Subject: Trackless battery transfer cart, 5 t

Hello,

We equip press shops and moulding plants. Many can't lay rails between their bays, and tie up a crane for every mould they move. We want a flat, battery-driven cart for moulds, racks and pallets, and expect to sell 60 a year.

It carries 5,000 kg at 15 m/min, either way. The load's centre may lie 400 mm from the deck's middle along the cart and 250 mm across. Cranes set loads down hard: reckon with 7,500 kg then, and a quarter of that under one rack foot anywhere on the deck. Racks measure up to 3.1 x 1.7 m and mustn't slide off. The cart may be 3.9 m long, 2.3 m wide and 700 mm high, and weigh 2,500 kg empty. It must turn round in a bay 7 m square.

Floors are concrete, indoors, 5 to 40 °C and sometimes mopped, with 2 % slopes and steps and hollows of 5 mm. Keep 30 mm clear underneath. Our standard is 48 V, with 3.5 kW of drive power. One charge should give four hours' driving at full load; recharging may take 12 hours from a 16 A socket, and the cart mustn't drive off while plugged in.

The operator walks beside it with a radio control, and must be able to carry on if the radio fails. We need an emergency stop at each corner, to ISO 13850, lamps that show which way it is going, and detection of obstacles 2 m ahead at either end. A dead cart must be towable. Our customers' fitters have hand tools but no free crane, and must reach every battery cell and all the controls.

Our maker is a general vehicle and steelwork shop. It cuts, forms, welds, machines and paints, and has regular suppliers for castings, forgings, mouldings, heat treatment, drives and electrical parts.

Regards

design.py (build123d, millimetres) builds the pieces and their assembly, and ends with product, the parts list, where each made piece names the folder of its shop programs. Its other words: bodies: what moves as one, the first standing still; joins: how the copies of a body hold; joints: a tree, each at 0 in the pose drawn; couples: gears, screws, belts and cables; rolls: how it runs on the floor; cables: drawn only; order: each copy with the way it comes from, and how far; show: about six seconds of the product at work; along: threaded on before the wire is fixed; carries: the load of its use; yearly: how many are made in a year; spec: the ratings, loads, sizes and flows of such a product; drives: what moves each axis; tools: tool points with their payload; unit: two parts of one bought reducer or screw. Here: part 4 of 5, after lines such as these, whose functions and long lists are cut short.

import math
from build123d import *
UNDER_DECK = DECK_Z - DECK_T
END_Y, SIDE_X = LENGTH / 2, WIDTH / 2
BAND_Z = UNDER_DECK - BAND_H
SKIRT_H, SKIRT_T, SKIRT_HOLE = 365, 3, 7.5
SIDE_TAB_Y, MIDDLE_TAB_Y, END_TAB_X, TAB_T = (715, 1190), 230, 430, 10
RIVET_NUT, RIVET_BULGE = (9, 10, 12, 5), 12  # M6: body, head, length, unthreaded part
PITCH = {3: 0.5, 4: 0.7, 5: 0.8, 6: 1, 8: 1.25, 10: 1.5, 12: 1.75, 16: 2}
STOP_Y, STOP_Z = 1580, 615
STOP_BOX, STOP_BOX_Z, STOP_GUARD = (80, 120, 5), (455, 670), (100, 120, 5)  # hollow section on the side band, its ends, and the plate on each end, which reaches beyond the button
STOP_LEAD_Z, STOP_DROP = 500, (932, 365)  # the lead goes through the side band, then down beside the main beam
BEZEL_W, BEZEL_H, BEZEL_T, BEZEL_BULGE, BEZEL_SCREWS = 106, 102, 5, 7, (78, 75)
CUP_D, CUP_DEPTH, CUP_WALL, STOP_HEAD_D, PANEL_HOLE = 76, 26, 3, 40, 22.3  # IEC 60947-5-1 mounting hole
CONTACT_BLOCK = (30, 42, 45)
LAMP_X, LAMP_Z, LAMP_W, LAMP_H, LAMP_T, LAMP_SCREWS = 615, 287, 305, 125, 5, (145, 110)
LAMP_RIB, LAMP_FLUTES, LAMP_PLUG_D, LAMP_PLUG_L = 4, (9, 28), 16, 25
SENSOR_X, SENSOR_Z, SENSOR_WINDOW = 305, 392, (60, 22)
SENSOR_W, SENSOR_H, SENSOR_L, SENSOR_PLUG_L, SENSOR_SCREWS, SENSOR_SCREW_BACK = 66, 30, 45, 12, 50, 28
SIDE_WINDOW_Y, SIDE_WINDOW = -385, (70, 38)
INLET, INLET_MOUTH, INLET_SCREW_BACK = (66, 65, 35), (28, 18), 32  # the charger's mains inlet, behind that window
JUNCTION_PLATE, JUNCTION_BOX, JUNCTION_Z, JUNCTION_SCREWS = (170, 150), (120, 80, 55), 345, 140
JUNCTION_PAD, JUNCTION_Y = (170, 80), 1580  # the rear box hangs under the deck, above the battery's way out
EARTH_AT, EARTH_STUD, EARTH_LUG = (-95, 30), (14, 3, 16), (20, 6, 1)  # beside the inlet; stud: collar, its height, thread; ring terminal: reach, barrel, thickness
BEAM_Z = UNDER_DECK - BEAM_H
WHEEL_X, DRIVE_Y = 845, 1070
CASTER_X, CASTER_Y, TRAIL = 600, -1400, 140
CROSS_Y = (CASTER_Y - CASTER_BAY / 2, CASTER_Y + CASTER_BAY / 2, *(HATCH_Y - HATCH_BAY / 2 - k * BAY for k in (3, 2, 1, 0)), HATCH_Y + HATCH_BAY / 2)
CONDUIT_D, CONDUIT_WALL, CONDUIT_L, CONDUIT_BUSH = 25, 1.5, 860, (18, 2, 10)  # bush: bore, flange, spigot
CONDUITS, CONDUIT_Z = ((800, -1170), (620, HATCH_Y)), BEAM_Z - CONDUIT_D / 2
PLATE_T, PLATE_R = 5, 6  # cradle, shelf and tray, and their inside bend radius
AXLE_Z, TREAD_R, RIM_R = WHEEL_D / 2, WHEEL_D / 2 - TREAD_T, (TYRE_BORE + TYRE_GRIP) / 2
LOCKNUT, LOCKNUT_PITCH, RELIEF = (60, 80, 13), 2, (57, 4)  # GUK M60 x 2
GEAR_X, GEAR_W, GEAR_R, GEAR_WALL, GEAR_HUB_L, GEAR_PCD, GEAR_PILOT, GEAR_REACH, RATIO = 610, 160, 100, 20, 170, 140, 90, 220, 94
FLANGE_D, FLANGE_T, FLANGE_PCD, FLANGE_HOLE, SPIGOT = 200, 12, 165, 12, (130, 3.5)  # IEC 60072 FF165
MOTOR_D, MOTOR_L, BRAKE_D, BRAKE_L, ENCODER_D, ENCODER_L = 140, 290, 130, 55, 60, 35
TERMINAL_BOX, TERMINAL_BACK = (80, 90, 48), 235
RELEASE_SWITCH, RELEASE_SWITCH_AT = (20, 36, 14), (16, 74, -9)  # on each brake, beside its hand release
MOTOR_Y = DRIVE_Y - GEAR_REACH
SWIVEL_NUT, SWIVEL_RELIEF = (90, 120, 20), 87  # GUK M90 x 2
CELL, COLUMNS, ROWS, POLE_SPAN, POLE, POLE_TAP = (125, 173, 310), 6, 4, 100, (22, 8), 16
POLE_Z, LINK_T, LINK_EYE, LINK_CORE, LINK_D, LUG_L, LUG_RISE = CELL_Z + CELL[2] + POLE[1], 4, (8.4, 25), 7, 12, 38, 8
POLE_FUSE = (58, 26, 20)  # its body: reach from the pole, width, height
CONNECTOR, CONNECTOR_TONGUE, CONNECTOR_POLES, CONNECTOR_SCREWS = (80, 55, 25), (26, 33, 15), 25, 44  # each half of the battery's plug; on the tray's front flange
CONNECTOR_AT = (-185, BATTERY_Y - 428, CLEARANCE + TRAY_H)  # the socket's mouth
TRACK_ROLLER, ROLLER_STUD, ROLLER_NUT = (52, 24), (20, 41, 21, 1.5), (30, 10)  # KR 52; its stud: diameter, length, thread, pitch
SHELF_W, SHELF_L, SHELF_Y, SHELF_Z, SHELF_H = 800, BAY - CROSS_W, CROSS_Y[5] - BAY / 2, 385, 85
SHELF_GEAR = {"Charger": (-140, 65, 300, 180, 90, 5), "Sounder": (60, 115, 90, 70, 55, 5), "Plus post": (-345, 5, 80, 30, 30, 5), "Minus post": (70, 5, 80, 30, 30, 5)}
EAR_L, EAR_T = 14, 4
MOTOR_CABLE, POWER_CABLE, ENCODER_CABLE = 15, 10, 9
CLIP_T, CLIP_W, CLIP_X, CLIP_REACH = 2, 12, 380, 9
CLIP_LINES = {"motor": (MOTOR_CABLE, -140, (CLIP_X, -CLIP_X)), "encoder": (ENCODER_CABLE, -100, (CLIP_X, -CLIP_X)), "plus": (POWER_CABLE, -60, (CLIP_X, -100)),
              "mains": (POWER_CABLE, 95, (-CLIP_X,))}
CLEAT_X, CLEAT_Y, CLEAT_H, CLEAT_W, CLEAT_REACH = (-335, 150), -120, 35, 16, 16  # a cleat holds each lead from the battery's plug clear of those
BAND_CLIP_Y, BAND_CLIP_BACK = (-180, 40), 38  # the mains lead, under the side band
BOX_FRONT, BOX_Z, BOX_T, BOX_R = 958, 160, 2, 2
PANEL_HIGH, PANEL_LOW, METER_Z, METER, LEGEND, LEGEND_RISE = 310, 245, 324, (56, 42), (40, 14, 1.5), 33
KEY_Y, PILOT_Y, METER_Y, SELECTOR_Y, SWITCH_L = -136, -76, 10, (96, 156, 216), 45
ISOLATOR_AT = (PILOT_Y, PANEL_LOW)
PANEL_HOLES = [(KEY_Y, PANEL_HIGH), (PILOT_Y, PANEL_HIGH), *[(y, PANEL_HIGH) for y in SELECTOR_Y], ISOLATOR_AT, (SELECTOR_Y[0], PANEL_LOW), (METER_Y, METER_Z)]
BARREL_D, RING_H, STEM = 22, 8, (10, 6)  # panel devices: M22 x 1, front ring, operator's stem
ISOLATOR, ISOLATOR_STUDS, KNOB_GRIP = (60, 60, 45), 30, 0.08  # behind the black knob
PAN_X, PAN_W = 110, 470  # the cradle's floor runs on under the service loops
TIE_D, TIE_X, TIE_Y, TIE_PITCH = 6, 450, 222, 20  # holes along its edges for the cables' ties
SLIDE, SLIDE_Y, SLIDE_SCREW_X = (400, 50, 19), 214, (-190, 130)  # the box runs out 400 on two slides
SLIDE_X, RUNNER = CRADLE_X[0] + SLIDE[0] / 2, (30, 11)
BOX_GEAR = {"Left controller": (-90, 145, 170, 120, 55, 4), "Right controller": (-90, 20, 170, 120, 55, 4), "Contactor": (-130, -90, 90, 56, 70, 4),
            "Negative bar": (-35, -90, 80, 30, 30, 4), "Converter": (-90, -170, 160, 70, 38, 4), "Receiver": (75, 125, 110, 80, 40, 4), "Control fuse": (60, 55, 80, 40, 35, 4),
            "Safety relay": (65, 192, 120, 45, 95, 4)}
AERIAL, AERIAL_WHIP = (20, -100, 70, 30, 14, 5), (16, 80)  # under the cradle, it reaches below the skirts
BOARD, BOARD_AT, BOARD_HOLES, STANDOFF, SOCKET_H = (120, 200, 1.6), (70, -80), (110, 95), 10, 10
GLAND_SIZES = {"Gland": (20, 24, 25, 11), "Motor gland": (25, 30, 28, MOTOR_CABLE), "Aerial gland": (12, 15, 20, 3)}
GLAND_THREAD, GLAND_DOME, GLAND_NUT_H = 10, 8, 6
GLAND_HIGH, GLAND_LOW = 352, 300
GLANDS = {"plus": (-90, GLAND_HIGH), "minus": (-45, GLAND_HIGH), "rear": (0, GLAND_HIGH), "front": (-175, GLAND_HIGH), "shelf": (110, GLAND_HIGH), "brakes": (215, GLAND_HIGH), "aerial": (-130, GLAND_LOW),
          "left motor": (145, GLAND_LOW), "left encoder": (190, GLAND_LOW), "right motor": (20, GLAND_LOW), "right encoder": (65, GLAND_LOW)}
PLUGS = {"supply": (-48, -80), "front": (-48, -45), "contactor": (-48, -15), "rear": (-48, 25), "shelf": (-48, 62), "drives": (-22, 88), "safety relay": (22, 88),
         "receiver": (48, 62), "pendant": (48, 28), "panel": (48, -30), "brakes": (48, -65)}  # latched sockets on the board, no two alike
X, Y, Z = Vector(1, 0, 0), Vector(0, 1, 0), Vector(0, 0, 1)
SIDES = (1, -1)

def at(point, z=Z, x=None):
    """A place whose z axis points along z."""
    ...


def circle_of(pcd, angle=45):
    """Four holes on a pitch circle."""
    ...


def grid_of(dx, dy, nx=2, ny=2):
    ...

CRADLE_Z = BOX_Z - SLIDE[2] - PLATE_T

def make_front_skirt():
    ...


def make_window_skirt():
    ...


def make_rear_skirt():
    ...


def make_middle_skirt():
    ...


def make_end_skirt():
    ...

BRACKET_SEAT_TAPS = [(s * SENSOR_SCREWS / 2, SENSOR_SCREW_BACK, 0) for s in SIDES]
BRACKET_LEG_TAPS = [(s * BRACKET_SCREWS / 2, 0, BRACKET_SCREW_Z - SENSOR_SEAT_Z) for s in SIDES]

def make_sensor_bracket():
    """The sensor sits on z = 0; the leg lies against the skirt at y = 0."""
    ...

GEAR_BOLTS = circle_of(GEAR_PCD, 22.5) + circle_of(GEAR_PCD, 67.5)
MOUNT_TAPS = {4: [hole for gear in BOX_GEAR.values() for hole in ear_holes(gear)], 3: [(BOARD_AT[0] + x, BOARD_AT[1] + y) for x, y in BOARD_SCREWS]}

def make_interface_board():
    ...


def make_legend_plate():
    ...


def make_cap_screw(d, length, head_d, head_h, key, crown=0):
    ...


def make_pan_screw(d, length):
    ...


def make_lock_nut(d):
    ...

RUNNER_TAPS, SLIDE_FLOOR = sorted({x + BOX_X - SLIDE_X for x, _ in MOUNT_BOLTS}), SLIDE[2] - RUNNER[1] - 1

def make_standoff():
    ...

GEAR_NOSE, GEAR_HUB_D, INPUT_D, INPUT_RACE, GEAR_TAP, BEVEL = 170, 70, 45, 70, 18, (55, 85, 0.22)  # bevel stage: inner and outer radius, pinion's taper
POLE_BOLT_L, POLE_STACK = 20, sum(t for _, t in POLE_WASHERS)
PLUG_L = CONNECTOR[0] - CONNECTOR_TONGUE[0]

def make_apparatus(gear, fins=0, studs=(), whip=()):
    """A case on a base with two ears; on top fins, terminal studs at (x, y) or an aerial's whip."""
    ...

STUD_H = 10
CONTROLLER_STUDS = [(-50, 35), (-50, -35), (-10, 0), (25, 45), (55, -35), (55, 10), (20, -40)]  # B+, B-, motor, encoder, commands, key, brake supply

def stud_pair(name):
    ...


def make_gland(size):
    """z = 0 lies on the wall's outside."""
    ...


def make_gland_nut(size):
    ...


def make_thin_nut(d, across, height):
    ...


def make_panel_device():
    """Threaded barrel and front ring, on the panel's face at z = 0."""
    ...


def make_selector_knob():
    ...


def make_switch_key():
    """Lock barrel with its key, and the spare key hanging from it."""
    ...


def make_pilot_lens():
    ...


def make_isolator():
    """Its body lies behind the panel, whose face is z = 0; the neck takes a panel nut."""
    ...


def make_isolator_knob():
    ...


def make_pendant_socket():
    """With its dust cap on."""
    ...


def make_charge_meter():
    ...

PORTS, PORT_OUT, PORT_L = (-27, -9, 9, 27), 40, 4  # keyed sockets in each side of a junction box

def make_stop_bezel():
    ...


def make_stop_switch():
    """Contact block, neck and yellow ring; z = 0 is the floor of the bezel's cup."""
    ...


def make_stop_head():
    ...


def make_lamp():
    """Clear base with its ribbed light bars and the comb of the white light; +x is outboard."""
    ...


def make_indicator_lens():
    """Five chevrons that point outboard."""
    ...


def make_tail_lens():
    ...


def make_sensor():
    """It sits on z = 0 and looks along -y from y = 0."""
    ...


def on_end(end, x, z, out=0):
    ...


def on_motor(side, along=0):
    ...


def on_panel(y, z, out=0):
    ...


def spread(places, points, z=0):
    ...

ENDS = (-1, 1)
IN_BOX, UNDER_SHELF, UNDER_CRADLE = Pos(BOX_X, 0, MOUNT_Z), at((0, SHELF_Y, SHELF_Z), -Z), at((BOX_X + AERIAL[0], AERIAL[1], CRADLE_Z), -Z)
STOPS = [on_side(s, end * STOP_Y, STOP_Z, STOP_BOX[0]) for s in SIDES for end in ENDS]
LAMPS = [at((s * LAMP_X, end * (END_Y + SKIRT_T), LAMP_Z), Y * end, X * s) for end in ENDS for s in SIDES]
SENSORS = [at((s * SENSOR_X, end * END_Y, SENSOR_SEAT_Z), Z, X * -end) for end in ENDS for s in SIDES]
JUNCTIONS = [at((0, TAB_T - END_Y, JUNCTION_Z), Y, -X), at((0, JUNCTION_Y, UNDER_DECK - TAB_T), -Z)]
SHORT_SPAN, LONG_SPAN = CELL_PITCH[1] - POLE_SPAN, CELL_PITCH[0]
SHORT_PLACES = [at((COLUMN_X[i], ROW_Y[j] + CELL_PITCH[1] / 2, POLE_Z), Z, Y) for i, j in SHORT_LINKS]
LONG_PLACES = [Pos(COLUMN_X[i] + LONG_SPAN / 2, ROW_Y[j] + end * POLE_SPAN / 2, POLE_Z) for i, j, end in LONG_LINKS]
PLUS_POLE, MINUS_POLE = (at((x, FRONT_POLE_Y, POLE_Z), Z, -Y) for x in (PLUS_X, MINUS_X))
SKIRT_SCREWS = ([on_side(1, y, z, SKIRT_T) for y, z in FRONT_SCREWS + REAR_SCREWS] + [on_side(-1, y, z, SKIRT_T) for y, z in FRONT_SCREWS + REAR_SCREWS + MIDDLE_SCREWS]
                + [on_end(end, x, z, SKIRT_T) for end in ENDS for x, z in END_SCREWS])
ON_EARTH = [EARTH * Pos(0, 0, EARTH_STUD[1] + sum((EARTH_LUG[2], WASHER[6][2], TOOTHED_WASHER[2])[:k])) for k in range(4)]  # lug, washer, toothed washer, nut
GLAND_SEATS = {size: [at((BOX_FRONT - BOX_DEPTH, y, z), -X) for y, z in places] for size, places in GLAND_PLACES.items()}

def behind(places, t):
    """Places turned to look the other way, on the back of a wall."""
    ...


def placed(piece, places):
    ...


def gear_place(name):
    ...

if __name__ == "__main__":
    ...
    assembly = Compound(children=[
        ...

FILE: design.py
        gear_place("Control fuse") * make_apparatus(BOX_GEAR["Control fuse"], studs=stud_pair("Control fuse")),  # Control fuse-1
        *placed(make_pan_screw(4, 10), spread([IN_BOX], MOUNT_TAPS[4], EAR_T)),  # Module screw
        *placed(make_standoff(), spread([IN_BOX], MOUNT_TAPS[3])),  # Standoff
        IN_BOX * Pos(*BOARD_AT, STANDOFF) * make_interface_board(),  # Interface board-1
        *placed(make_pan_screw(3, 6), spread([IN_BOX], MOUNT_TAPS[3], STANDOFF + BOARD[2])),  # Board screw
        *placed(make_gland("Gland"), GLAND_SEATS["Gland"]),  # Gland
        *placed(make_gland_nut("Gland"), behind(GLAND_SEATS["Gland"], BOX_T)),  # Gland nut
        *placed(make_gland("Motor gland"), GLAND_SEATS["Motor gland"]),  # Motor gland
        *placed(make_gland_nut("Motor gland"), behind(GLAND_SEATS["Motor gland"], BOX_T)),  # Motor gland nut
        *placed(make_gland("Aerial gland"), GLAND_SEATS["Aerial gland"]),  # Aerial gland
        *placed(make_gland_nut("Aerial gland"), behind(GLAND_SEATS["Aerial gland"], BOX_T)),  # Aerial gland nut
        on_panel(KEY_Y, PANEL_HIGH) * make_panel_device(),  # Key switch-1
        on_panel(KEY_Y, PANEL_HIGH, RING_H) * make_switch_key(),  # Switch key-1
        on_panel(PILOT_Y, PANEL_HIGH) * make_panel_device(),  # Pilot lamp-1
        on_panel(PILOT_Y, PANEL_HIGH, RING_H) * make_pilot_lens(),  # Pilot lens-1
        *placed(make_panel_device(), [on_panel(y, PANEL_HIGH) for y in SELECTOR_Y[:2]]),  # Selector switch
        *placed(make_selector_knob(), [on_panel(y, PANEL_HIGH, RING_H) for y in SELECTOR_Y[:2]]),  # Selector knob
        on_panel(SELECTOR_Y[2], PANEL_HIGH) * make_panel_device(),  # Speed potentiometer-1
        on_panel(SELECTOR_Y[2], PANEL_HIGH, RING_H) * make_selector_knob(),  # Speed knob-1
        on_panel(*ISOLATOR_AT) * make_isolator(),  # Isolator-1
        on_panel(*ISOLATOR_AT, RING_H) * make_isolator_knob(),  # Isolator knob-1
        on_panel(SELECTOR_Y[0], PANEL_LOW) * make_pendant_socket(),  # Pendant socket-1
        on_panel(METER_Y, METER_Z) * make_charge_meter(),  # Charge meter-1
        *placed(make_thin_nut(BARREL_D, 27, 4), [on_panel(*ISOLATOR_AT)] + [at((BOX_FRONT - BOX_T, y, z), -X) for y, z in PANEL_HOLES if (y, z) != ISOLATOR_AT]),  # Panel nut
        *placed(make_legend_plate(), [on_panel(y, z + LEGEND_RISE) for y, z in PANEL_HOLES]),  # Legend plate

        at((SIDE_X, 0, 0), X) * make_front_skirt(),  # Front skirt-1
        at((-SIDE_X - SKIRT_T, 0, 0), X) * make_window_skirt(),  # Window skirt-1
        *placed(make_rear_skirt(), [at((x, 0, 0), X) for x in (SIDE_X, -SIDE_X - SKIRT_T)]),  # Rear skirt
        at((-SIDE_X - SKIRT_T, 0, 0), X) * make_middle_skirt(),  # Middle skirt-1
        *placed(make_end_skirt(), [on_end(end, 0, 0) for end in ENDS]),  # End skirt
        *placed(make_cap_screw(6, 16, 10.5, 3.3, 4, 2.7), SKIRT_SCREWS),  # Skirt screw
        *placed(make_stop_bezel(), STOPS),  # Stop bezel
        *placed(make_stop_switch(), spread(STOPS, [(0, 0)], -CUP_DEPTH)),  # Stop switch
        *placed(make_stop_head(), spread(STOPS, [(0, 0)], 12 - CUP_DEPTH)),  # Stop head
        *placed(make_pan_screw(5, 16), spread(STOPS, grid_of(*BEZEL_SCREWS), BEZEL_T)),  # Bezel screw
        *placed(make_lamp(), LAMPS),  # Lamp
        *placed(make_indicator_lens(), spread(LAMPS, [(0, 0)], LAMP_T)),  # Indicator lens
        *placed(make_tail_lens(), spread(LAMPS, [(0, 0)], LAMP_T)),  # Tail lens
        *placed(make_pan_screw(4, 16), spread(LAMPS, grid_of(*LAMP_SCREWS, 3, 2), LAMP_T)),  # Lamp screw
        *placed(make_lock_nut(4), behind(spread(LAMPS, grid_of(*LAMP_SCREWS, 3, 2)), SKIRT_T)),  # Lamp nut
        *placed(make_sensor_bracket(), SENSORS),  # Sensor bracket
        *placed(make_pan_screw(4, 8), [bracket * at((x, -SKIRT_T, z), -Y) for bracket in SENSORS for x, _, z in BRACKET_LEG_TAPS]),  # Bracket screw
        *placed(make_sensor(), SENSORS),  # Obstacle sensor
        *placed(make_pan_screw(4, 35), spread(SENSORS, BRACKET_SEAT_TAPS, SENSOR_H)),  # Sensor screw
    ])


# ================================================================ Wiring
def cable(d, colour, *corners):
    """A cable on the frame from corner to corner, bent at three and a half diameters."""
    points = [Vector(corner) for corner in corners]
    through = [(points[0], (points[1] - points[0]).normalized())]
    for before, corner, after in zip(points, points[1:], points[2:]):
        into, out = (corner - before).normalized(), (after - corner).normalized()
        reach = 3.5 * d * math.tan(math.radians(into.get_angle(out)) / 2)
        through += [(corner - into * reach, into), (corner + out * reach, out)]
    through.append((points[-1], (points[-1] - points[-2]).normalized()))
    return {"d": d, "finish": colour + " rubber", "through": [["frame", list(point), list(way)] for point, way in through]}


def stud(name, k):
    """Top of the k-th terminal of a piece of apparatus."""
    x, y = CONTROLLER_STUDS[k] if "controller" in name else stud_pair(name)[k]
    return (gear_place(name) * Pos(x, y, {**BOX_GEAR, **SHELF_GEAR}[name][4] + STUD_H)).position


def outlet(name, x, y=0):
    """A socket in the top of a piece of apparatus."""
    return (gear_place(name) * Pos(x, y, {**BOX_GEAR, **SHELF_GEAR}[name][4])).position


def plug(name, y=0):
    return (IN_BOX * Pos(*BOARD_AT, STANDOFF + BOARD[2] + SOCKET_H) * Pos(*PLUGS[name]) * Pos(0, y)).position


def over(point, z):
    return Vector(point.X, point.Y, z)


def arch(d, colour, start, end, z):
    return cable(d, colour, start, over(start, z), over(end, z), end)


def gland(name, x):
    return Vector(x, *GLANDS[name])


def inlet(name, end):
    """From a terminal in the control box up to the line of its gland."""
    return [end, over(end, GLANDS[name][1] - abs(end.Y - GLANDS[name][0])), gland(name, end.X)] if abs(end.Y - GLANDS[name][0]) > 1 else [end, gland(name, end.X)]


def port(end, side, k):
    """The last two corners of a lead that ends in a side of a junction box."""
    mouth = (JUNCTIONS[ENDS.index(end)] * Pos(end * side * (JUNCTION_BOX[0] / 2 + PORT_L), PORTS[k], PORT_OUT)).position
    return [mouth + X * side * 60, mouth]


def behind_panel(y, z):
    return Vector(BOX_FRONT - SWITCH_L, y, z)


def panel_lead(y, z, socket, colour="grey"):
    return cable(3, colour, behind_panel(y, z), (socket.X, y, z), over(socket, socket.Z + 22), socket)


def isolator_lead(k):
    """The last two corners of a lead that ends on the isolator."""
    end = Vector(BOX_FRONT - BOX_T - ISOLATOR[2] - STUD_H, ISOLATOR_AT[0] + (k - 0.5) * ISOLATOR_STUDS, ISOLATOR_AT[1])
    return [end - X * 30, end]


def connector_pole(x, side):
    """Where a lead enters the battery's socket or plug, x from their parting; plus is the rear one."""
    return Vector(CONNECTOR_AT) + Vector(x, side * CONNECTOR_POLES / 2, CONNECTOR[2] / 2)


def battery_lead(colour, pole, reach, side):
    """From an end of the string forward to the socket."""
    start, end = (pole * Pos(reach, 0, LUG_RISE)).position, connector_pole(CONNECTOR[0], side)
    return cable(POWER_CABLE, colour, start, (start.X, end.Y, start.Z), end)


def cleated(k, post):
    """The corners of a lead from the battery's plug, through its cleat to its post."""
    x, y, z = CLEAT_X[k], SHELF_Y - CLEAT_Y, SHELF_Z - CLEAT_H
    return [(x, y + 110, z), (x, y - 25, z), ((x + post.X) / 2, y - 70, 290), *up_to(post, 290)]


def stop_lead(side, end):
    """The first corners of a lead from a stop button: down its box, through the side band and down beside the main beam."""
    start = SIDE_X + STOP_BOX[0] - CUP_DEPTH - CUP_WALL - CONTACT_BLOCK[2] / 2
    return [(side * x, end * STOP_Y, z) for x, z in ((start, STOP_Z - CONTACT_BLOCK[1] / 2), (start, STOP_LEAD_Z), (STOP_DROP[0], STOP_LEAD_Z), STOP_DROP)]


def release_lead(side, shift=0):
    """The last two corners of a lead that ends on a brake's release switch."""
    x, y, z = RELEASE_SWITCH_AT
    end = (on_motor(side, -MOTOR_L) * Pos(x + shift, y + RELEASE_SWITCH[1] / 2, z)).position
    return [over(end, 320), end]


def terminal_box(side):
    return Vector(side * (GEAR_X - TERMINAL_BOX[0] / 2), MOTOR_Y - TERMINAL_BACK, AXLE_Z + MOTOR_D / 2 + 25)


def encoder_end(side):
    tail = Vector(side * GEAR_X, MOTOR_Y - MOTOR_L - BRAKE_L - ENCODER_L, AXLE_Z)
    return [tail - Y * 70, tail]


def service_loop(name, d, inside, shift=0):
    """From the corners inside the control box out through its gland, inboard, down and back along the cradle's floor. The loop rolls along as the box is drawn out."""
    y, low, lane = GLANDS[name][0] + shift, CRADLE_Z + PLATE_T + d / 2, LANES[name]
    return [*inside, (LOOP_X, y, GLANDS[name][1]), (LOOP_X, y, low), (lane + shift, y, low)]


def clipped(name, x):
    """A point on the line of a cable's clips."""
    d, y, _ = CLIP_LINES[name]
    return Vector(x, SHELF_Y - y, SHELF_Z - CLIP_T - d / 2)


def up_to(point, z):
    """The last two corners of a lead that ends under the shelf."""
    return [over(point, z), point]


def shelf_lead(shift, socket, end):
    """One of the two leads that share the shelf's gland."""
    y = GLANDS["shelf"][0] + shift
    inside = [socket, over(socket, 320), (socket.X, y, GLAND_HIGH)]
    return cable(5, "grey", *service_loop("shelf", 5, inside, shift), (LANES["shelf"] + shift, 250 + shift, 210), (end.X, 290 + shift, 250), *up_to(end, 250))


# Each loop comes back to the x of its lane, runs to the floor's edge and is tied there. All have 150 or more to spare with the box drawn right out.
LOOP_X, LANES = 140, {"brakes": 374, "left encoder": 390, "left motor": 408, "shelf": 426, "right encoder": 442, "right motor": 460, "rear": 478, "minus": 493, "plus": 508, "front": 508, "aerial": 524}
OVER_RAIL_X, LANE_END = 445, 330
HARNESS_Y = END_Y - 85  # the leads cross behind the front end skirt
HARNESS_Z = UNDER_DECK - TAB_T - PORT_OUT  # and at the rear under the deck, above the battery's way out
(FRONT_CONDUIT_X, FRONT_CONDUIT_Y), (REAR_CONDUIT_X, REAR_CONDUIT_Y) = CONDUITS
EARTH_END = (ON_EARTH[0] * Pos(EARTH_LUG[0], 0, (EARTH_LUG[1] + EARTH_LUG[2]) / 2)).position
CHARGER_END_X, CHARGER_Z = SHELF_GEAR["Charger"][0] - SHELF_GEAR["Charger"][2] / 2 + EAR_L, SHELF_Z - 30
MAINS_START = Vector(BAND_CLIP_BACK + POWER_CABLE / 2 + CLIP_REACH - SIDE_X, SIDE_WINDOW_Y + INLET[0] / 2, BAND_Z - CLIP_T - POWER_CABLE / 2)
AERIAL_END = (UNDER_CRADLE * Pos(0, AERIAL[3] / 2, AERIAL[4] / 2)).position
KEYED_PLUS = outlet("Converter", 20, 28)
CONTROLLERS = ("Right controller", "Left controller")

# Supply rails
#   48 V, 86 A at full power and 160 A for seconds: 24 cells in series, the 125 A fuse on the plus pole itself, 25 mm2 by the battery's plug (175 A) and the plus post to the isolator in the panel and the main contactor,
#     and back by the negative bar and the minus post. Each motor controller (120 A) takes 16 mm2 from contactor and bar.
#     The charger (30 A, 16 mm2) lies between the two posts; its mains inlet is in the window of the plain side. The inlet's earth goes by 2.5 mm2 straight to a stud
#     that is welded on the frame, and by the third core of the mains lead to the charger. Two more cores of that lead put the inlet's contact in series with the charger's interlock.
#   48 V, 6 A: the 10 A control fuse, fed between isolator and contactor, and the key switch supply converter, charge meter, brakes and the controllers' key inputs. With the key off nothing draws current.
#     Each controller precharges its own capacitors from its key input; the board closes the contactor only when both report ready.
#   24 V, 2 A: the converter supplies the interface board (3 A fuse), and through it safety relay, receiver, pendant, lamps, sensors, sounder and the contactor's coil.
#   5 V, 30 mA: the board's regulator, for its processor, watchdog and line driver, and the speed knob.
# Each motor: its controller's bridge, by the motor cable (2 x 10 mm2). Each brake: two more cores of that cable and the brake lead; its plus comes through the safety relay,
#   on a terminal apart from the controller's link, and the controller switches its minus.
# Each encoder: its controller's encoder input, by the encoder cable. Each controller takes speed, direction and enable from the board, and returns ready and its speed; if either differs, the board stops both.
# Lamps: a common minus, and a switched plus from the board for left, right, and white and red at each end; the leading end shows white, the other red.
# Obstacle sensors: the board's 24 V inputs. Both go by the front and rear trunk and their junction boxes. Sounder: by its own lead. Receiver and pendant: RS-485.
# Stop circuit: two channels run from the safety relay through the four stop buttons, the release switches of both brakes (so the cart cannot start while one is held off for towing),
#   the pendant's stop button (its socket's cap bridges them) and the receiver's stop relays
#   (a selector bridges them for the pendant); one also runs through the mains inlet's contact, which any plug opens, and the charger's interlock, which opens on mains. When one opens, the relay cuts both enables and both brakes at once,
#   and the contactor's coil 0.5 s later, so that the battery takes the braking current. It is reset at the key's third position, through the contactor's mirror contact, so a welded contactor allows no start.
# Each lead ends in a crimped lug or a keyed plug, and light leads are tied to the frame; only the battery's and the earth's lugs are drawn
CABLES = [
    battery_lead("red", PLUS_POLE, POLE_FUSE[0], 1),
    battery_lead("black", MINUS_POLE, LUG_L, -1),
    cable(POWER_CABLE, "red", connector_pole(-PLUG_L, 1), connector_pole(CLEAT_X[0] - CONNECTOR_AT[0], 1), *cleated(0, stud("Plus post", 0))),
    cable(POWER_CABLE, "black", connector_pole(-PLUG_L, -1), connector_pole(-110, -1), connector_pole(-110, -1) - Y * 120, *cleated(1, stud("Minus post", 1))),
    cable(POWER_CABLE, "red", *service_loop("plus", POWER_CABLE, [*isolator_lead(0)[::-1], gland("plus", 770)]), (LANES["plus"], 230, 190), clipped("plus", LANES["plus"]), clipped("plus", -160),
          over(clipped("plus", -260), 280), *up_to(stud("Plus post", 1), 280)),
    cable(POWER_CABLE, "black", *service_loop("minus", POWER_CABLE, inlet("minus", stud("Negative bar", 0))), (LANES["minus"], 250, 270), (200, 300, 270), *up_to(stud("Minus post", 0), 270)),
    arch(8, "red", outlet("Charger", -120, -49), stud("Plus post", 1), 250),
    arch(8, "black", outlet("Charger", 120, -49), stud("Minus post", 0), 250),
    cable(POWER_CABLE, "black", MAINS_START, (MAINS_START.X, BAND_CLIP_Y[1] + 25, MAINS_START.Z), clipped("mains", MAINS_START.X), clipped("mains", 25 - CLIP_X),
          over(clipped("mains", CHARGER_END_X - 25), CHARGER_Z), over(clipped("mains", CHARGER_END_X), CHARGER_Z)),
    cable(4, "green", (EARTH_END.X, SIDE_WINDOW_Y - INLET[0] / 2, EARTH_END.Z), EARTH_END),
    shelf_lead(-3, plug("shelf", -3), outlet("Charger", 120, 16)),
    shelf_lead(3, plug("shelf", 3), outlet("Sounder", 0)),
    cable(POWER_CABLE, "red", *isolator_lead(1)[::-1], (790, isolator_lead(1)[0].Y, 305), over(stud("Contactor", 0), 305), stud("Contactor", 0)),
    *[arch(8, "red", stud("Contactor", 1), stud(name, 0), z) for name, z in zip(CONTROLLERS, (282, 325))],
    *[arch(8, "black", stud("Negative bar", 1), stud(name, 1), 268) for name in CONTROLLERS],
    arch(6, "red", stud("Contactor", 0), stud("Control fuse", 0), 340),
    panel_lead(KEY_Y + 6, PANEL_HIGH, stud("Control fuse", 1), "red"),
    panel_lead(KEY_Y - 6, PANEL_HIGH, KEYED_PLUS, "red"),
    panel_lead(METER_Y + 6, METER_Z, KEYED_PLUS, "red"),
    *[arch(3, "red", KEYED_PLUS, end, 290) for end in (*[stud(name, 5) for name in CONTROLLERS], outlet("Safety relay", -35))],
    *[arch(3, "red", outlet("Safety relay", -20), stud(name, 6), 312) for name in CONTROLLERS],
    cable(3, "black", behind_panel(METER_Y - 6, METER_Z), (BOX_FRONT - 80, METER_Y - 6, METER_Z), (BOX_FRONT - 150, -78, GLAND_LOW), over(stud("Negative bar", 1), GLAND_LOW), stud("Negative bar", 1)),
    arch(3, "black", stud("Negative bar", 0), outlet("Converter", -55, -28), 240),
    arch(4, "grey", outlet("Converter", 55, 28), plug("supply"), 230),
    arch(5, "grey", outlet("Contactor", 0, 20), plug("contactor"), 262),
    arch(5, "grey", outlet("Receiver", 20, -25), plug("receiver"), 232),
    arch(7, "grey", outlet("Safety relay", 15), plug("safety relay"), 295),
    *[arch(5, "grey", stud(name, 4), plug("drives") + X * 6 * s, 258) for name, s in zip(CONTROLLERS, SIDES)],
    panel_lead(SELECTOR_Y[0], PANEL_LOW, plug("pendant")),
    *[panel_lead(y, PANEL_HIGH, plug("panel", 4 * k - 8)) for k, y in enumerate((KEY_Y, PILOT_Y, *SELECTOR_Y))],
    cable(3, "black", *service_loop("aerial", 3, [outlet("Receiver", -30), over(outlet("Receiver", -30), GLAND_LOW), gland("aerial", 760)]), (LANES["aerial"], -PAN_W / 2 - 25, 150),
          (LANES["aerial"], -PAN_W / 2 - 25, AERIAL_END.Z - 8), (LANES["aerial"], AERIAL_END.Y - 40, AERIAL_END.Z - 8), AERIAL_END - Y * 40, AERIAL_END),
    cable(MOTOR_CABLE, "orange", *service_loop("right motor", MOTOR_CABLE, inlet("right motor", stud("Right controller", 2))), (LANES["right motor"], TIE_Y, 150), (OVER_RAIL_X, LANE_END, 230),
          (OVER_RAIL_X, terminal_box(1).Y, terminal_box(1).Z), terminal_box(1)),
    cable(MOTOR_CABLE, "orange", *service_loop("left motor", MOTOR_CABLE, inlet("left motor", stud("Left controller", 2))), (LANES["left motor"], 290, 185), clipped("motor", 470), clipped("motor", -OVER_RAIL_X),
          (-OVER_RAIL_X, 500, terminal_box(-1).Z), (-OVER_RAIL_X, terminal_box(-1).Y, terminal_box(-1).Z), terminal_box(-1)),
    cable(ENCODER_CABLE, "green", *service_loop("right encoder", ENCODER_CABLE, inlet("right encoder", stud("Right controller", 3))), (LANES["right encoder"], 305, 160), (GEAR_X, 305, AXLE_Z), encoder_end(1)[1]),
    cable(ENCODER_CABLE, "green", *service_loop("left encoder", ENCODER_CABLE, inlet("left encoder", stud("Left controller", 3))), (LANES["left encoder"], 270, 175), clipped("encoder", 440), clipped("encoder", -530), *encoder_end(-1)),
    cable(6, "yellow", *service_loop("brakes", 6, [plug("brakes"), over(plug("brakes"), GLAND_HIGH), gland("brakes", plug("brakes").X)]), (LANES["brakes"], 290, 175), (400, 440, 300), (580, 440, 320), *release_lead(1, 4)),
    cable(6, "yellow", *release_lead(1, -4)[::-1], *[(s * 560, CROSS_Y[5] + 15, BEAM_Z - 4) for s in SIDES], *release_lead(-1)),
    *[cable(4, "black", *[(s * GEAR_X + 25, MOTOR_Y - y, AXLE_Z + z) for y, z in ((TERMINAL_BACK + TERMINAL_BOX[1] / 2, 95), (MOTOR_L + 15, 95), (MOTOR_L + 15, 60))]) for s in SIDES],
    cable(11, "grey", *service_loop("front", 11, inlet("front", plug("front"))), (LANES["front"], -LANE_END, 200), (FRONT_CONDUIT_X, FRONT_CONDUIT_Y + CONDUIT_L / 2 + 100, CONDUIT_Z),
          (FRONT_CONDUIT_X, -HARNESS_Y, CONDUIT_Z), (220, -HARNESS_Y, CONDUIT_Z), *port(-1, 1, 3)),
    cable(11, "grey", *service_loop("rear", 11, inlet("rear", plug("rear"))), (LANES["rear"], 280, 185), (REAR_CONDUIT_X, REAR_CONDUIT_Y - CONDUIT_L / 2 - 70, CONDUIT_Z),
          (REAR_CONDUIT_X, CROSS_Y[6] + 120, CONDUIT_Z), (REAR_CONDUIT_X - 60, port(1, 1, 3)[0].Y, HARNESS_Z), port(1, 1, 3)[1]),
    *[cable(6, "black", (s * LAMP_X, LAMP_PLUG_L - END_Y - SKIRT_T, LAMP_Z), (s * LAMP_X, 60 - END_Y, LAMP_Z), *port(-1, s, 0)) for s in SIDES],
    *[cable(6, "yellow", *stop_lead(s, -1), (s * STOP_DROP[0], 65 - END_Y, STOP_DROP[1]), (s * 200, 65 - END_Y, JUNCTION_Z + PORTS[1]), *port(-1, s, 1)) for s in SIDES],
    *[cable(4, "black", (s * SENSOR_X, SENSOR_L + SENSOR_PLUG_L - END_Y, SENSOR_Z), (s * SENSOR_X, 74 - END_Y, SENSOR_Z), (s * 220, 74 - END_Y, JUNCTION_Z + PORTS[2]), *port(-1, s, 2)) for s in SIDES],
    *[cable(6, "black", (s * LAMP_X, END_Y + SKIRT_T - LAMP_PLUG_L, LAMP_Z), (s * LAMP_X, END_Y - 100, LAMP_Z), (s * LAMP_X, END_Y - 100, HARNESS_Z), *port(1, s, 0)) for s in SIDES],
    *[cable(6, "yellow", *stop_lead(s, 1), (s * 720, STOP_Y, STOP_DROP[1]), (s * 660, port(1, s, 1)[0].Y, HARNESS_Z), port(1, s, 1)[1]) for s in SIDES],
    *[cable(4, "black", (s * SENSOR_X, END_Y - SENSOR_L - SENSOR_PLUG_L, SENSOR_Z), (s * SENSOR_X, END_Y - 85, SENSOR_Z), (s * SENSOR_X, JUNCTION_Y - 10, HARNESS_Z - 20), *port(1, s, 2)) for s in SIDES],
]


# ================================================================ Product
def made(name, material, finish, **more):
    return {name: {"folder": name.lower().replace(" ", "_").replace("-", "_"), "material": material, "finish": finish, **more}}


def bought(what, grams, finish, material, **more):
    return {"bought": what, "grams": grams, "finish": finish, "material": material, **more}


def thread(d, start, end, male=False, pitch=None):
    return {"male": male, "d": d, "pitch": pitch or PITCH[d], "from": list(start), "to": list(end)}


def copies(name, count, first=1):
    return [f"{name}-{first + k}" for k in range(count)]


def share(name, count, k, skip=0):
    """The copies of the k-th of several like sets."""
    return copies(name, count, skip + k * count + 1)


def put(names, way, travel):
    return {"put": [names] if isinstance(names, str) else names, "from": list(way), "travel": travel}


def group(name, first, *rest):
    return {"group": name, "steps": [{"put": [first] if isinstance(first, str) else first}, *rest]}


def joined(kind, one, *others):
    return [[one, other, kind] for other in others]


S235, S355, C45, STEEL = "mild steel S235", "structural steel S355", "steel C45", "steel"
YELLOW, GREY, PALE, BLACK, AMBER = "#f2be00 paint", "#6f7b80 paint", "#d6d9db paint", "#26282b paint", "#e0a010 plastic"
FRAME = ("Deck plate", "Hatch", "Hatch rib", "Lip half", "Side band", "End band", "Corner post", "Main beam", "Beam cap", "Cross beam", "Vented beam", "Hatch ledge", "Hatch header", "Gutter", "Gusset", "Post",
         "Control sill", "Plain sill", "Short sill", "End sill", "Rear sill", "Sill stub", "Sill cap", "Skirt tab", "Junction plate", "Junction pad", "Lifting lug", "Conduit", "Drive hanger", "Hanger web", "Drive pad", "Torque lug", "Caster pad",
         "Rail hanger", "Box cradle", "Charger shelf", "Stop box", "Stop guard", "Tow eye", "Catch foot", "Catch sole")
MADE = [*[(name, S235, YELLOW) for name in FRAME],
        *[(name, S235, GREY) for name in ("Front skirt", "Window skirt", "Rear skirt", "Middle skirt", "End skirt")],
        *[(name, S355, BLACK) for name in ("Caster plate", "Kingpin", "Fork crown", "Fork leg", "Tray runner")],
        *[(name, S355, YELLOW) for name in ("Tray rail", "Roller lug")],
        *[(name, S235, BLACK) for name in ("Torque arm", "Battery tray", "Tray end", "Tray lug", "Hold-down bar")],
        *[(name, C45, "blackened steel") for name in ("Blind cover", "Seal cover", "Wheel spacer", "Seal sleeve", "End washer", "Swivel housing", "Swivel cap", "Caster axle", "Axle spacer", "Distance tube")],
        *[(name, "cast steel", BLACK) for name in ("Drive wheel", "Caster wheel")],
        *[(name, "steel DC01", PALE) for name in ("Control box", "Box side", "Box rim", "Box lid")],
        *[(name, S235, "zinc steel") for name in ("Keeper plate", "Sensor bracket")],
        ("Drive shaft", "alloy steel 42CrMo4", "blackened steel"), ("Bearing housing", "ductile iron", "#2d4f7c paint"),
        ("Mounting plate", "aluminium 5052-H32", "aluminium"), ("Interface board", "FR4", "green plastic"), ("Legend plate", "acrylic", "black plastic"),
        *[(name, "foam", "black rubber") for name in ("Cell pad", "Tray liner", "Row separator", "Column separator", "Lid gasket")]]  # closed-cell EPDM sponge
# Every bolt of the running gear and the battery's drawer goes in with thread locker, which is not listed as a join
FASTENERS = {"Cover bolt": "ISO4017 M8x25", "Shaft bolt": "ISO4017 M16x40", "Gearbox bolt": "ISO4017 M12x40", "Motor screw": "ISO4762 M10x25", "Housing bolt": "ISO4017 M16x45", "Torque bolt": "ISO4017 M16x90",
             "Torque nut": "ISO7040 M16", "Caster bolt": "ISO4017 M16x40", "Plate screw": "ISO4762 M6x20", "Inlet screw": "ISO7045 M4x40",
             "Swivel bolt": "ISO4017 M16x40", "Cap bolt": "ISO4017 M6x16", "Keeper bolt": "ISO4017 M8x20", "Bar bolt": "ISO4017 M8x30", "Tray bolt": "ISO4017 M12x35",
             "Rail stop bolt": "ISO4017 M16x35", "Roller nut": "ISO4035 M20x1.5", "Socket screw": "ISO7045 M5x30", "Earth washer": "ISO7089 M6", "Earth nut": "ISO7040 M6",
             "Slide bolt": "ISO4017 M6x12", "Washer M12": "ISO7089 M12", "Washer M16": "ISO7089 M16", "Housing dowel": "ISO2338 10x24", "Apparatus screw": "ISO7045 M5x10", "Lid screw": "ISO7380 M4x8",
             "Module screw": "ISO7045 M4x10", "Board screw": "ISO7045 M3x6", "Skirt screw": "ISO7380 M6x16", "Bezel screw": "ISO7045 M5x16", "Lamp screw": "ISO7045 M4x16", "Bracket screw": "ISO7045 M4x8",
             "Sensor screw": "ISO7045 M4x35", "Clip screw": "ISO7045 M5x8", "Bar nut": "ISO7040 M8", "Lamp nut": "ISO10511 M4", "Lid nut": "CLINCH M4"}
GEARBOX = "helical-bevel gearbox 94:1, 1550 N m, hollow shaft 50, motor flange FF165"
MOTOR = "DC motor 48 V 1750 W 1500 rpm, flange FF165, with spring-applied brake 48 V 30 W 16 N m, lockable hand release with a switch (two NC contacts) and encoder"
DRIVE_TYRE = "press-on tyre 300 x 130 - 240, cast polyurethane 95 Shore A on a steel band, 3500 kg"
CASTER_TYRE = "press-on tyre 300 x 130 - 240, cast polyurethane 75 Shore D on a steel band, crowned, 4000 kg"
TRACK = "stud-type track roller KR 52 PP"
LINKS = {name: f"flexible insulated cell connector 35 mm2, M8 eyes at {span}" for name, span in (("Short link", SHORT_SPAN), ("Long link", LONG_SPAN))}
LUG = "insulated battery end terminal 25 mm2 M8"
STOP = "emergency stop button 22 mm, head 40, two NC contacts 10 A, in a recessed bezel"
BUSH = "bonded rubber bush for torque arms 16 x 60 x 40"
SLIDES = "telescopic slide 400, full extension, 60 kg a pair lying flat, locking in and out"
KEY = "key switch 22 mm, 10 A, off, on and spring-return reset"
LAMP = "LED vehicle lamp cluster 24 V 6 W, 305 x 125, white, red and amber with a common minus"
GEAR_THREADS = ([thread(12, (x, y, s * GEAR_W / 2), (x, y, s * (GEAR_W / 2 - GEAR_TAP))) for s in SIDES for x, y in GEAR_BOLTS]
                + [thread(10, (GEAR_REACH, y, z), (GEAR_REACH - GEAR_TAP, y, z)) for y, z in circle_of(FLANGE_PCD)])
BARREL = [thread(BARREL_D, (0, 0, 0), (0, 0, -SWITCH_L), True, 1)]
BOUGHT = {
    "Stitch weld": bought("MAG filler wire ISO 14341-A G3Si1, as laid", 14, YELLOW, S235),
    "Drive tyre": bought(DRIVE_TYRE, 3000, AMBER, "TPU"),
    "Drive tyre band": bought(DRIVE_TYRE, 6400, BLACK, S355),
    "Caster tyre": bought(CASTER_TYRE, 2700, AMBER, "TPU"),
    "Caster tyre band": bought(CASTER_TYRE, 6400, BLACK, S355),
    "Wheel key": bought("parallel key DIN 6885 A 20x12x110", 200, STEEL, C45),
    "Gearbox key": bought("parallel key DIN 6885 A 14x9x140", 135, STEEL, C45),
    "Lip seal": bought("shaft seal DIN 3760 80x100x10", 45, "black rubber", "rubber NBR"),
    "Cover seal": bought("shaft seal DIN 3760 70x90x10", 40, "black rubber", "rubber NBR"),
    "Swivel seal": bought("shaft seal DIN 3760 120x150x12", 120, "black rubber", "rubber NBR"),
    "Drive bearing inner ring": bought("spherical roller bearing 22212 E", 720, STEEL, "bearing steel 100Cr6"),
    "Drive bearing outer ring": bought("spherical roller bearing 22212 E", 430, STEEL, "bearing steel 100Cr6"),
    "Swivel bearing cone": bought("taper roller bearing 32018 X", 1200, STEEL, "bearing steel 100Cr6"),
    "Swivel bearing cup": bought("taper roller bearing 32018 X", 520, STEEL, "bearing steel 100Cr6"),
    "Wheel bearing inner ring": bought("sealed ball bearing 6308-2RS", 360, STEEL, "bearing steel 100Cr6"),
    "Wheel bearing outer ring": bought("sealed ball bearing 6308-2RS", 280, STEEL, "bearing steel 100Cr6"),
    "Locknut": bought("self-locking shaft nut GUK M60x2", 190, STEEL, C45, threads=[thread(LOCKNUT[0], (0, 0, 0), (0, 0, LOCKNUT[2]), pitch=LOCKNUT_PITCH)]),
    "Swivel nut": bought("self-locking shaft nut GUK M90x2", 650, STEEL, C45, threads=[thread(SWIVEL_NUT[0], (0, 0, 0), (0, 0, SWIVEL_NUT[2]), pitch=LOCKNUT_PITCH)]),
    "Tray roller": bought(TRACK, 200, STEEL, "bearing steel 100Cr6"),
    "Roller stud": bought(TRACK, 260, STEEL, "bearing steel 100Cr6", threads=[thread(ROLLER_STUD[0], (0, 0, ROLLER_STUD[2] - ROLLER_STUD[1]), (0, 0, -ROLLER_STUD[1]), True, ROLLER_STUD[3])]),
    "Tray washer": bought("large washer ISO 7093 M12", 22, "zinc steel", S235),
    "Slide washer": bought("large washer ISO 7093 M6", 3, "zinc steel", S235),
    "Grease nipple": bought("grease nipple DIN 71412 A M6", 3, "zinc steel", S235, threads=[thread(6, (0, 0, 0), (0, 0, -5.5), True)]),
    "Angle nipple": bought("grease nipple DIN 71412 C M6, 90 degrees", 6, "zinc steel", S235, threads=[thread(6, (0, 0, 0), (0, 0, -5.5), True)]),
    "Torque bush": bought(BUSH, 80, "black rubber", "rubber NR"),
    "Bush sleeve": bought(BUSH, 155, "zinc steel", S235),
    "Slide channel": bought(SLIDES, 800, "blackened steel", S235, threads=[thread(6, (x, 0, 0), (x, 0, SLIDE_FLOOR)) for x in SLIDE_SCREW_X]),
    "Slide runner": bought(SLIDES, 500, "blackened steel", S235, threads=[thread(6, (x, 0, RUNNER[1]), (x, 0, 0)) for x in RUNNER_TAPS]),
    "Lead cleat": bought("stand-off cable cleat 10 mm", 10, "black plastic", "PA6"),
    "Rivet nut": bought("knurled rivet nut M6, small countersunk head", 3, "zinc steel", S235, set=True, threads=[thread(6, (0, 0, -RIVET_NUT[3]), (0, 0, -RIVET_NUT[2]))]),
    "Tube plug": bought("ribbed plug for square tube 40 x 40 x 3", 9, "black plastic", "HDPE"),
    "Conduit bush": bought("split push-in bush for conduit 25", 2, "black plastic", "PA6"),
    **{f"{name} cable clip": bought(f"rubber-lined P-clip {d} mm, DIN 3016", d, "zinc steel", S235) for name, d in (("Motor", MOTOR_CABLE), ("Encoder", ENCODER_CABLE), ("Power", POWER_CABLE))},
    "Gearbox case": bought(GEARBOX, 38000, "#2d4f7c paint", "cast iron", threads=GEAR_THREADS),
    "Gearbox output": bought(GEARBOX, 7000, STEEL, "case-hardening steel 16MnCr5"),
    "Gearbox input": bought(GEARBOX, 1200, STEEL, "case-hardening steel 16MnCr5"),
    "Motor stator": bought(MOTOR, 19000, "#2d4f7c paint", S235),
    "Motor rotor": bought(MOTOR, 9000, "copper", C45),
    "Motor key": bought(MOTOR, 17, STEEL, C45),
    "Brake body": bought(MOTOR, 3800, "zinc steel", S235),
    "Release switch": bought(MOTOR, 40, "black plastic", "PA6-GF30"),
    "Brake disc": bought(MOTOR, 400, "blackened steel", C45),
    "Encoder": bought(MOTOR, 250, "black plastic", "PA6-GF30"),
    "Cell": bought("sealed lead-acid cell 2 V 250 Ah, M8 poles", 16000, "#3b8f3e plastic", "ABS", threads=[thread(8, (0, s * POLE_SPAN / 2, CELL[2] + POLE[1]), (0, s * POLE_SPAN / 2, CELL[2] + POLE[1] - POLE_TAP)) for s in SIDES]),
    **{name: bought(what, grams, "tin", "copper") for (name, what), grams in zip(LINKS.items(), (55, 70))},
    **{f"{name} sleeve": bought(what, grams, "black plastic", "TPE") for (name, what), grams in zip(LINKS.items(), (17, 22))},
    "Cable lug": bought(LUG, 35, "tin", "copper"),
    "Lug sleeve": bought(LUG, 11, "black plastic", "TPE"),
    "Pole bolt": bought("hexagon bolt M8 x 20 with captive flat washer 16 and spring washer, DIN 6900", 17, STEEL, "stainless steel 304", threads=[thread(8, (0, 0, 0), (0, 0, POLE_STACK - POLE_BOLT_L), True)]),
    "Pole cap": bought("push-in insulating pole cap 30", 2, "black plastic", "HDPE"),
    "Battery socket": bought("two-pole battery connector 175 A, fixed half", 160, "grey plastic", "PC V0"),
    "Battery plug": bought("two-pole battery connector 175 A, cable half", 160, "grey plastic", "PC V0"),
    "Earth stud": bought("earthing weld stud M6 x 16 with collar", 7, STEEL, "stainless steel 304", threads=[thread(6, (0, 0, EARTH_STUD[1]), (0, 0, sum(EARTH_STUD[1:])), True)]),
    "Earth lug": bought("crimp ring terminal 2.5 mm2 M6", 2, "tin", "copper"),
    "Toothed washer": bought("serrated lock washer DIN 6798 A M6", 0.3, "zinc steel", "spring steel"),
    **{f"{pole} post": bought("insulated double terminal post 250 A, with cover", 150, f"{colour} plastic", "PBT-GF30 V0") for pole, colour in (("Plus", "red"), ("Minus", "black"))},
    "Control fuse": bought("fuse 10 A 80 V in a covered holder", 80, "black plastic", "PBT-GF30 V0"),
    "Charger": bought("on-board battery charger 48 V 30 A, sealed IP66, with fused mains input, drive interlock contact and terminals for the inlet's", 5200, "aluminium", "aluminium A380"),
    "Mains inlet": bought("locking mains inlet 16 A with earth, IP65, with a contact that any plug opens, in a surface box", 120, "#1c1512 plastic", "PA6-GF30 V0"),
    "Fuse": bought("battery pole fuse 125 A 80 V, covered", 90, "red plastic", "PBT-GF30 V0"),
    "Isolator": bought("panel battery isolator switch 48 V 250 A", 350, "black plastic", "PBT-GF30 V0", threads=[thread(BARREL_D, (0, 0, RING_H), (0, 0, -BOX_T), True, 1)]),
    "Isolator knob": bought("push-on knob 34 mm with keyed stem", 12, "black plastic", "PA6"),
    "Sounder": bought("warning sounder 24 V 3 W", 250, "black plastic", "ABS"),
    "Junction box": bought("junction box IP65 with eight keyed M12 sockets", 350, "grey plastic", "PC"),
    "Motor controller": bought("four-quadrant DC motor controller 48 V 120 A with precharge, enable and encoder inputs, brake driver, ready and speed outputs", 1600, "black plastic", "aluminium A380"),
    "Contactor": bought("main contactor 48 V 150 A with mirror contact, coil 24 V 8 W", 450, "black plastic", "PBT-GF30 V0"),
    "Negative bar": bought("insulated bus bar 250 A", 150, "black plastic", "PBT-GF30 V0"),
    "Converter": bought("DC-DC converter 48 V to 24 V 150 W with input fuse", 500, "aluminium", "aluminium A380"),
    "Receiver": bought("radio remote control set 2.4 GHz: receiver 24 V 2 W, RS-485, with two stop relays, and its paired transmitter with travel, steering and stop buttons",
                       300, "orange plastic", "ABS"),  # the operator carries the transmitter, so only the receiver is drawn and weighed
    "Aerial": bought("stub aerial 2.4 GHz with coaxial lead", 60, "black plastic", "ABS"),
    "Safety relay": bought("two-channel safety relay 24 V 4 W with monitored reset, two instant contacts and one delayed, 6 A", 300, "yellow plastic", "PC V0"),
    "Standoff": bought("hexagon spacer M3 x 10, male and female", 2, "brass", "brass C360", threads=[thread(3, (0, 0, 0), (0, 0, -6), True), thread(3, (0, 0, STANDOFF), (0, 0, STANDOFF - 7))]),
    **{size: bought(f"cable gland M{d}x1.5 with sealing insert", d - 5, "black plastic", "PA6", threads=[thread(d, (0, 0, 0), (0, 0, -GLAND_THREAD), True, 1.5)]) for size, (d, *_) in GLAND_SIZES.items()},
    **{f"{size} nut": bought(f"gland locknut M{d}x1.5", d // 6, "black plastic", "PA6", threads=[thread(d, (0, 0, 0), (0, 0, GLAND_NUT_H), pitch=1.5)]) for size, (d, *_) in GLAND_SIZES.items()},
    "Key switch": bought(KEY, 70, "chrome", "zinc", threads=BARREL),
    "Switch key": bought(KEY, 20, "brass", "brass C360"),
    "Pilot lamp": bought("LED pilot lamp 22 mm, 24 V 0.5 W", 25, "chrome", "PA6", threads=BARREL),
    "Pilot lens": bought("LED pilot lamp 22 mm, 24 V 0.5 W", 5, "#12c48b plastic", "PC"),
    "Selector switch": bought("selector switch 22 mm, 10 A", 60, "chrome", "zinc", threads=BARREL),
    "Selector knob": bought("selector switch 22 mm, 10 A", 6, "black plastic", "PA6"),
    "Speed potentiometer": bought("panel potentiometer 22 mm, 10k, with knob", 40, "black plastic", "PA6", threads=BARREL),
    "Speed knob": bought("panel potentiometer 22 mm, 10k, with knob", 12, "black plastic", "PA6"),
    "Pendant socket": bought("plug-in control pendant 24 V, RS-485, with travel, steering and two-channel stop buttons and a 3 m lead, and its circular panel socket 22 mm, 8 poles, with bridging cap",
                             70, "chrome", "zinc", threads=BARREL),  # the operator carries the pendant, so only its socket is drawn and weighed
    "Charge meter": bought("battery charge meter 48 V", 70, "#2a2c2e plastic", "ABS", threads=BARREL),
    "Panel nut": bought("panel locknut M22x1", 5, "nickel", "brass C360", threads=[thread(BARREL_D, (0, 0, 0), (0, 0, 4), pitch=1)]),
    "Stop bezel": bought(STOP, 70, "black plastic", "PA6"),
    "Stop switch": bought(STOP, 60, "#c99700 plastic", "PA6"),
    "Stop head": bought(STOP, 15, "#e8321e plastic", "PA6"),
    "Lamp": bought(LAMP, 330, "#aeabb3 plastic", "PC"),
    "Indicator lens": bought(LAMP, 30, "#e39468 plastic", "PC"),
    "Tail lens": bought(LAMP, 20, "#b5858f plastic", "PC"),
    "Obstacle sensor": bought("optical distance sensor 24 V 1 W, 0.3 to 3 m, PNP output, M12 plug", 110, "#1c1512 plastic", "PC"),
}
NAMES = ("right", "left")
CROSS_BEAMS = copies("Cross beam", 6) + ["Vented beam-1"]
LINK_UNITS = [[f"{name}-{n + 1}", f"{name} sleeve-{n + 1}"] for name, places in zip(LINKS, (SHORT_PLACES, LONG_PLACES)) for n in range(len(places))]


def drive_bodies(k):
    n = k + 1
    return {f"{NAMES[k]} wheel": [f"{name}-{n}" for name in ("Drive shaft", "Drive wheel", "Drive tyre", "Drive tyre band", "Wheel key", "Gearbox key", "Wheel spacer", "Locknut", "Seal sleeve", "Gearbox output", "End washer", "Shaft bolt")]
            + share("Drive bearing inner ring", 2, k),
            f"{NAMES[k]} rotor": [f"{name}-{n}" for name in ("Motor rotor", "Motor key", "Brake disc", "Gearbox input")],
            f"{NAMES[k]} fork": [f"{name}-{n}" for name in ("Fork crown", "Kingpin", "Caster axle", "Distance tube", "Keeper plate", "Swivel nut")]
            + [copy for name in ("Fork leg", "Axle spacer", "Wheel bearing inner ring", "Swivel bearing cone", "Keeper bolt") for copy in share(name, 2, k)],
            f"{NAMES[k]} caster wheel": [f"Caster wheel-{n}", f"Caster tyre-{n}", f"Caster tyre band-{n}", *share("Wheel bearing outer ring", 2, k)]}


def side_joints(k):
    s, name = SIDES[k], NAMES[k]
    return [{"name": f"{name} wheel", "type": "hinge", "on": "frame", "moves": f"{name} wheel", "at": [s * WHEEL_X, DRIVE_Y, AXLE_Z], "axis": [1, 0, 0]},
            {"name": f"{name} rotor", "type": "hinge", "on": "frame", "moves": f"{name} rotor", "at": [s * GEAR_X, MOTOR_Y, AXLE_Z], "axis": [0, 1, 0]},
            {"name": f"{name} swivel", "type": "hinge", "on": "frame", "moves": f"{name} fork", "at": [s * CASTER_X, CASTER_Y, BEAM_Z], "axis": [0, 0, 1]},
            {"name": f"{name} caster wheel", "type": "hinge", "on": f"{name} fork", "moves": f"{name} caster wheel", "at": [s * CASTER_X, CASTER_Y + TRAIL, AXLE_Z], "axis": [1, 0, 0]}]


def side_joins(k):
    """All welds are MAG."""
    n, sill = k + 1, ("Control sill-1", "Plain sill-1")[k]
    posts, gussets, hangers = share("Post", 6, k), share("Gusset", 5, k), share("Drive hanger", 2, k)
    front_corner, rear_corner = f"Corner post-{4 - k}", f"Corner post-{n}"
    joins = joined("weld", f"Main beam-{n}", *CROSS_BEAMS, f"Catch foot-{n}", *gussets, *hangers, *share("Lifting lug", 2, k), f"Beam cap-{n}", f"Beam cap-{n + 2}")
    joins += joined("weld", f"Side band-{n}", *gussets, *posts, *share("Skirt tab", 4, k), front_corner, rear_corner)
    joins += joined("weld", f"End band-{n}", f"Tow eye-{n}", *share("Post", 2, k, 12), *share("Skirt tab", 2, k, 10), ("Junction plate-1", "Skirt tab-15")[k], *share("Beam cap", 2, k), *share("Corner post", 2, 1 - k))
    joins += joined("weld", "Deck plate-1", f"Tow eye-{n}", f"Main beam-{n}", f"Side band-{n}", f"End band-{n}", f"Lip half-{n}", f"Hatch ledge-{n}", f"Hatch header-{n}", front_corner, rear_corner, *hangers)
    (front_cap, rear_cap), end_caps = share("Sill cap", 2, k), share("Sill cap", 2, k, 4)
    joins += joined("weld", sill, *posts[:4], front_cap) + joined("weld", f"Short sill-{n}", *posts[4:], rear_cap)
    joins += joined("weld", "End sill-1", f"Post-{12 + n}", f"Sill cap-{4 + n}") + joined("weld", f"Sill stub-{n}", f"Post-{14 + n}", f"Sill cap-{6 + n}")
    joins += [[cap, corner, "weld"] for cap, corner in zip([front_cap, rear_cap, *end_caps], [front_corner, rear_corner, *copies("Corner post", 2, 3 - 2 * k)[::ENDS[k]]])]
    joins += joined("weld", f"Hatch ledge-{n}", "Cross beam-6", "Vented beam-1", *copies("Hatch header", 2)) + joined("weld", f"Gutter-{n}", f"Hatch header-{n}")
    joins += joined("weld", f"Catch foot-{n}", f"Catch sole-{n}") + joined("weld", f"Drive pad-{n}", *hangers) + joined("weld", f"Caster pad-{n}", "Cross beam-1", "Cross beam-2", f"Main beam-{n}") + joined("weld", f"Torque lug-{n}", "Vented beam-1")
    joins += [join for web in share("Hanger web", 2, k) for join in joined("weld", web, f"Main beam-{n}", f"Drive pad-{n}", *hangers)]
    front_hanger, rear_hanger = share("Rail hanger", 2, k)
    joins += joined("weld", front_hanger, "Cross beam-6", "Deck plate-1", f"Tray rail-{n}") + joined("weld", rear_hanger, "End band-2", "Deck plate-1", f"Tray rail-{n}")
    joins += joined("weld", f"Roller lug-{n}", f"Tray rail-{n}", rear_hanger) + joined("weld", f"Tray runner-{n}", f"Tray end-{n}", "Battery tray-1", f"Tray lug-{n}")
    joins += joined("weld", f"Box side-{n}", "Control box-1", "Box rim-1") + joined("press", f"Box side-{n}", *share("Lid nut", 2, k))
    joins += joined("weld", f"Fork crown-{n}", f"Kingpin-{n}", *share("Fork leg", 2, k)) + joined("weld", "Battery tray-1", f"Tray end-{n}")
    joins += joined("press", sill, f"Tube plug-{n}") + joined("press", f"Short sill-{n}", f"Tube plug-{n + 2}")
    joins += joined("press", f"Sill stub-{n}", f"Tube plug-{n + 4}") + joined("press", "Rear sill-1", f"Tube plug-{n + 6}")
    joins += joined("press", f"Drive tyre band-{n}", f"Drive wheel-{n}") + joined("press", f"Caster tyre band-{n}", f"Caster wheel-{n}")
    joins += joined("press", f"Drive shaft-{n}", *share("Drive bearing inner ring", 2, k)) + joined("press", f"Seal cover-{n}", f"Cover seal-{n}")
    for m in (2 * k + 1, 2 * k + 2):
        joins += joined("press", f"Bearing housing-{m}", f"Lip seal-{m}", f"Housing dowel-{m}")
        joins += joined("weld", f"Stop box-{m}", f"Side band-{n}", *share("Stop guard", 2, m - 1)) + joined("press", f"Side band-{n}", f"Conduit bush-{m + 4}")
    joins += joined("press", f"Swivel housing-{n}", f"Swivel seal-{n}", *share("Swivel bearing cup", 2, k)) + joined("press", f"Kingpin-{n}", *share("Swivel bearing cone", 2, k))
    return joins + joined("press", f"Caster wheel-{n}", *share("Wheel bearing outer ring", 2, k)) + joined("press", f"Torque arm-{n}", f"Torque bush-{n}")


def pole_cover(x, y):
    """The copy whose cup stands on this pole."""
    covers = {"Fuse-1": PLUS_POLE, "Lug sleeve-1": MINUS_POLE}
    if ends := [name for name, place in covers.items() if (place.position - Vector(x, y, POLE_Z)).length < 1]:
        return ends[0]
    links = [(place, SHORT_SPAN) for place in SHORT_PLACES] + [(place, LONG_SPAN) for place in LONG_PLACES]
    return next(sleeve for (_, sleeve), (place, span) in zip(LINK_UNITS, links) for s in SIDES if ((place * Pos(s * span / 2, 0)).position - Vector(x, y, POLE_Z)).length < 1)
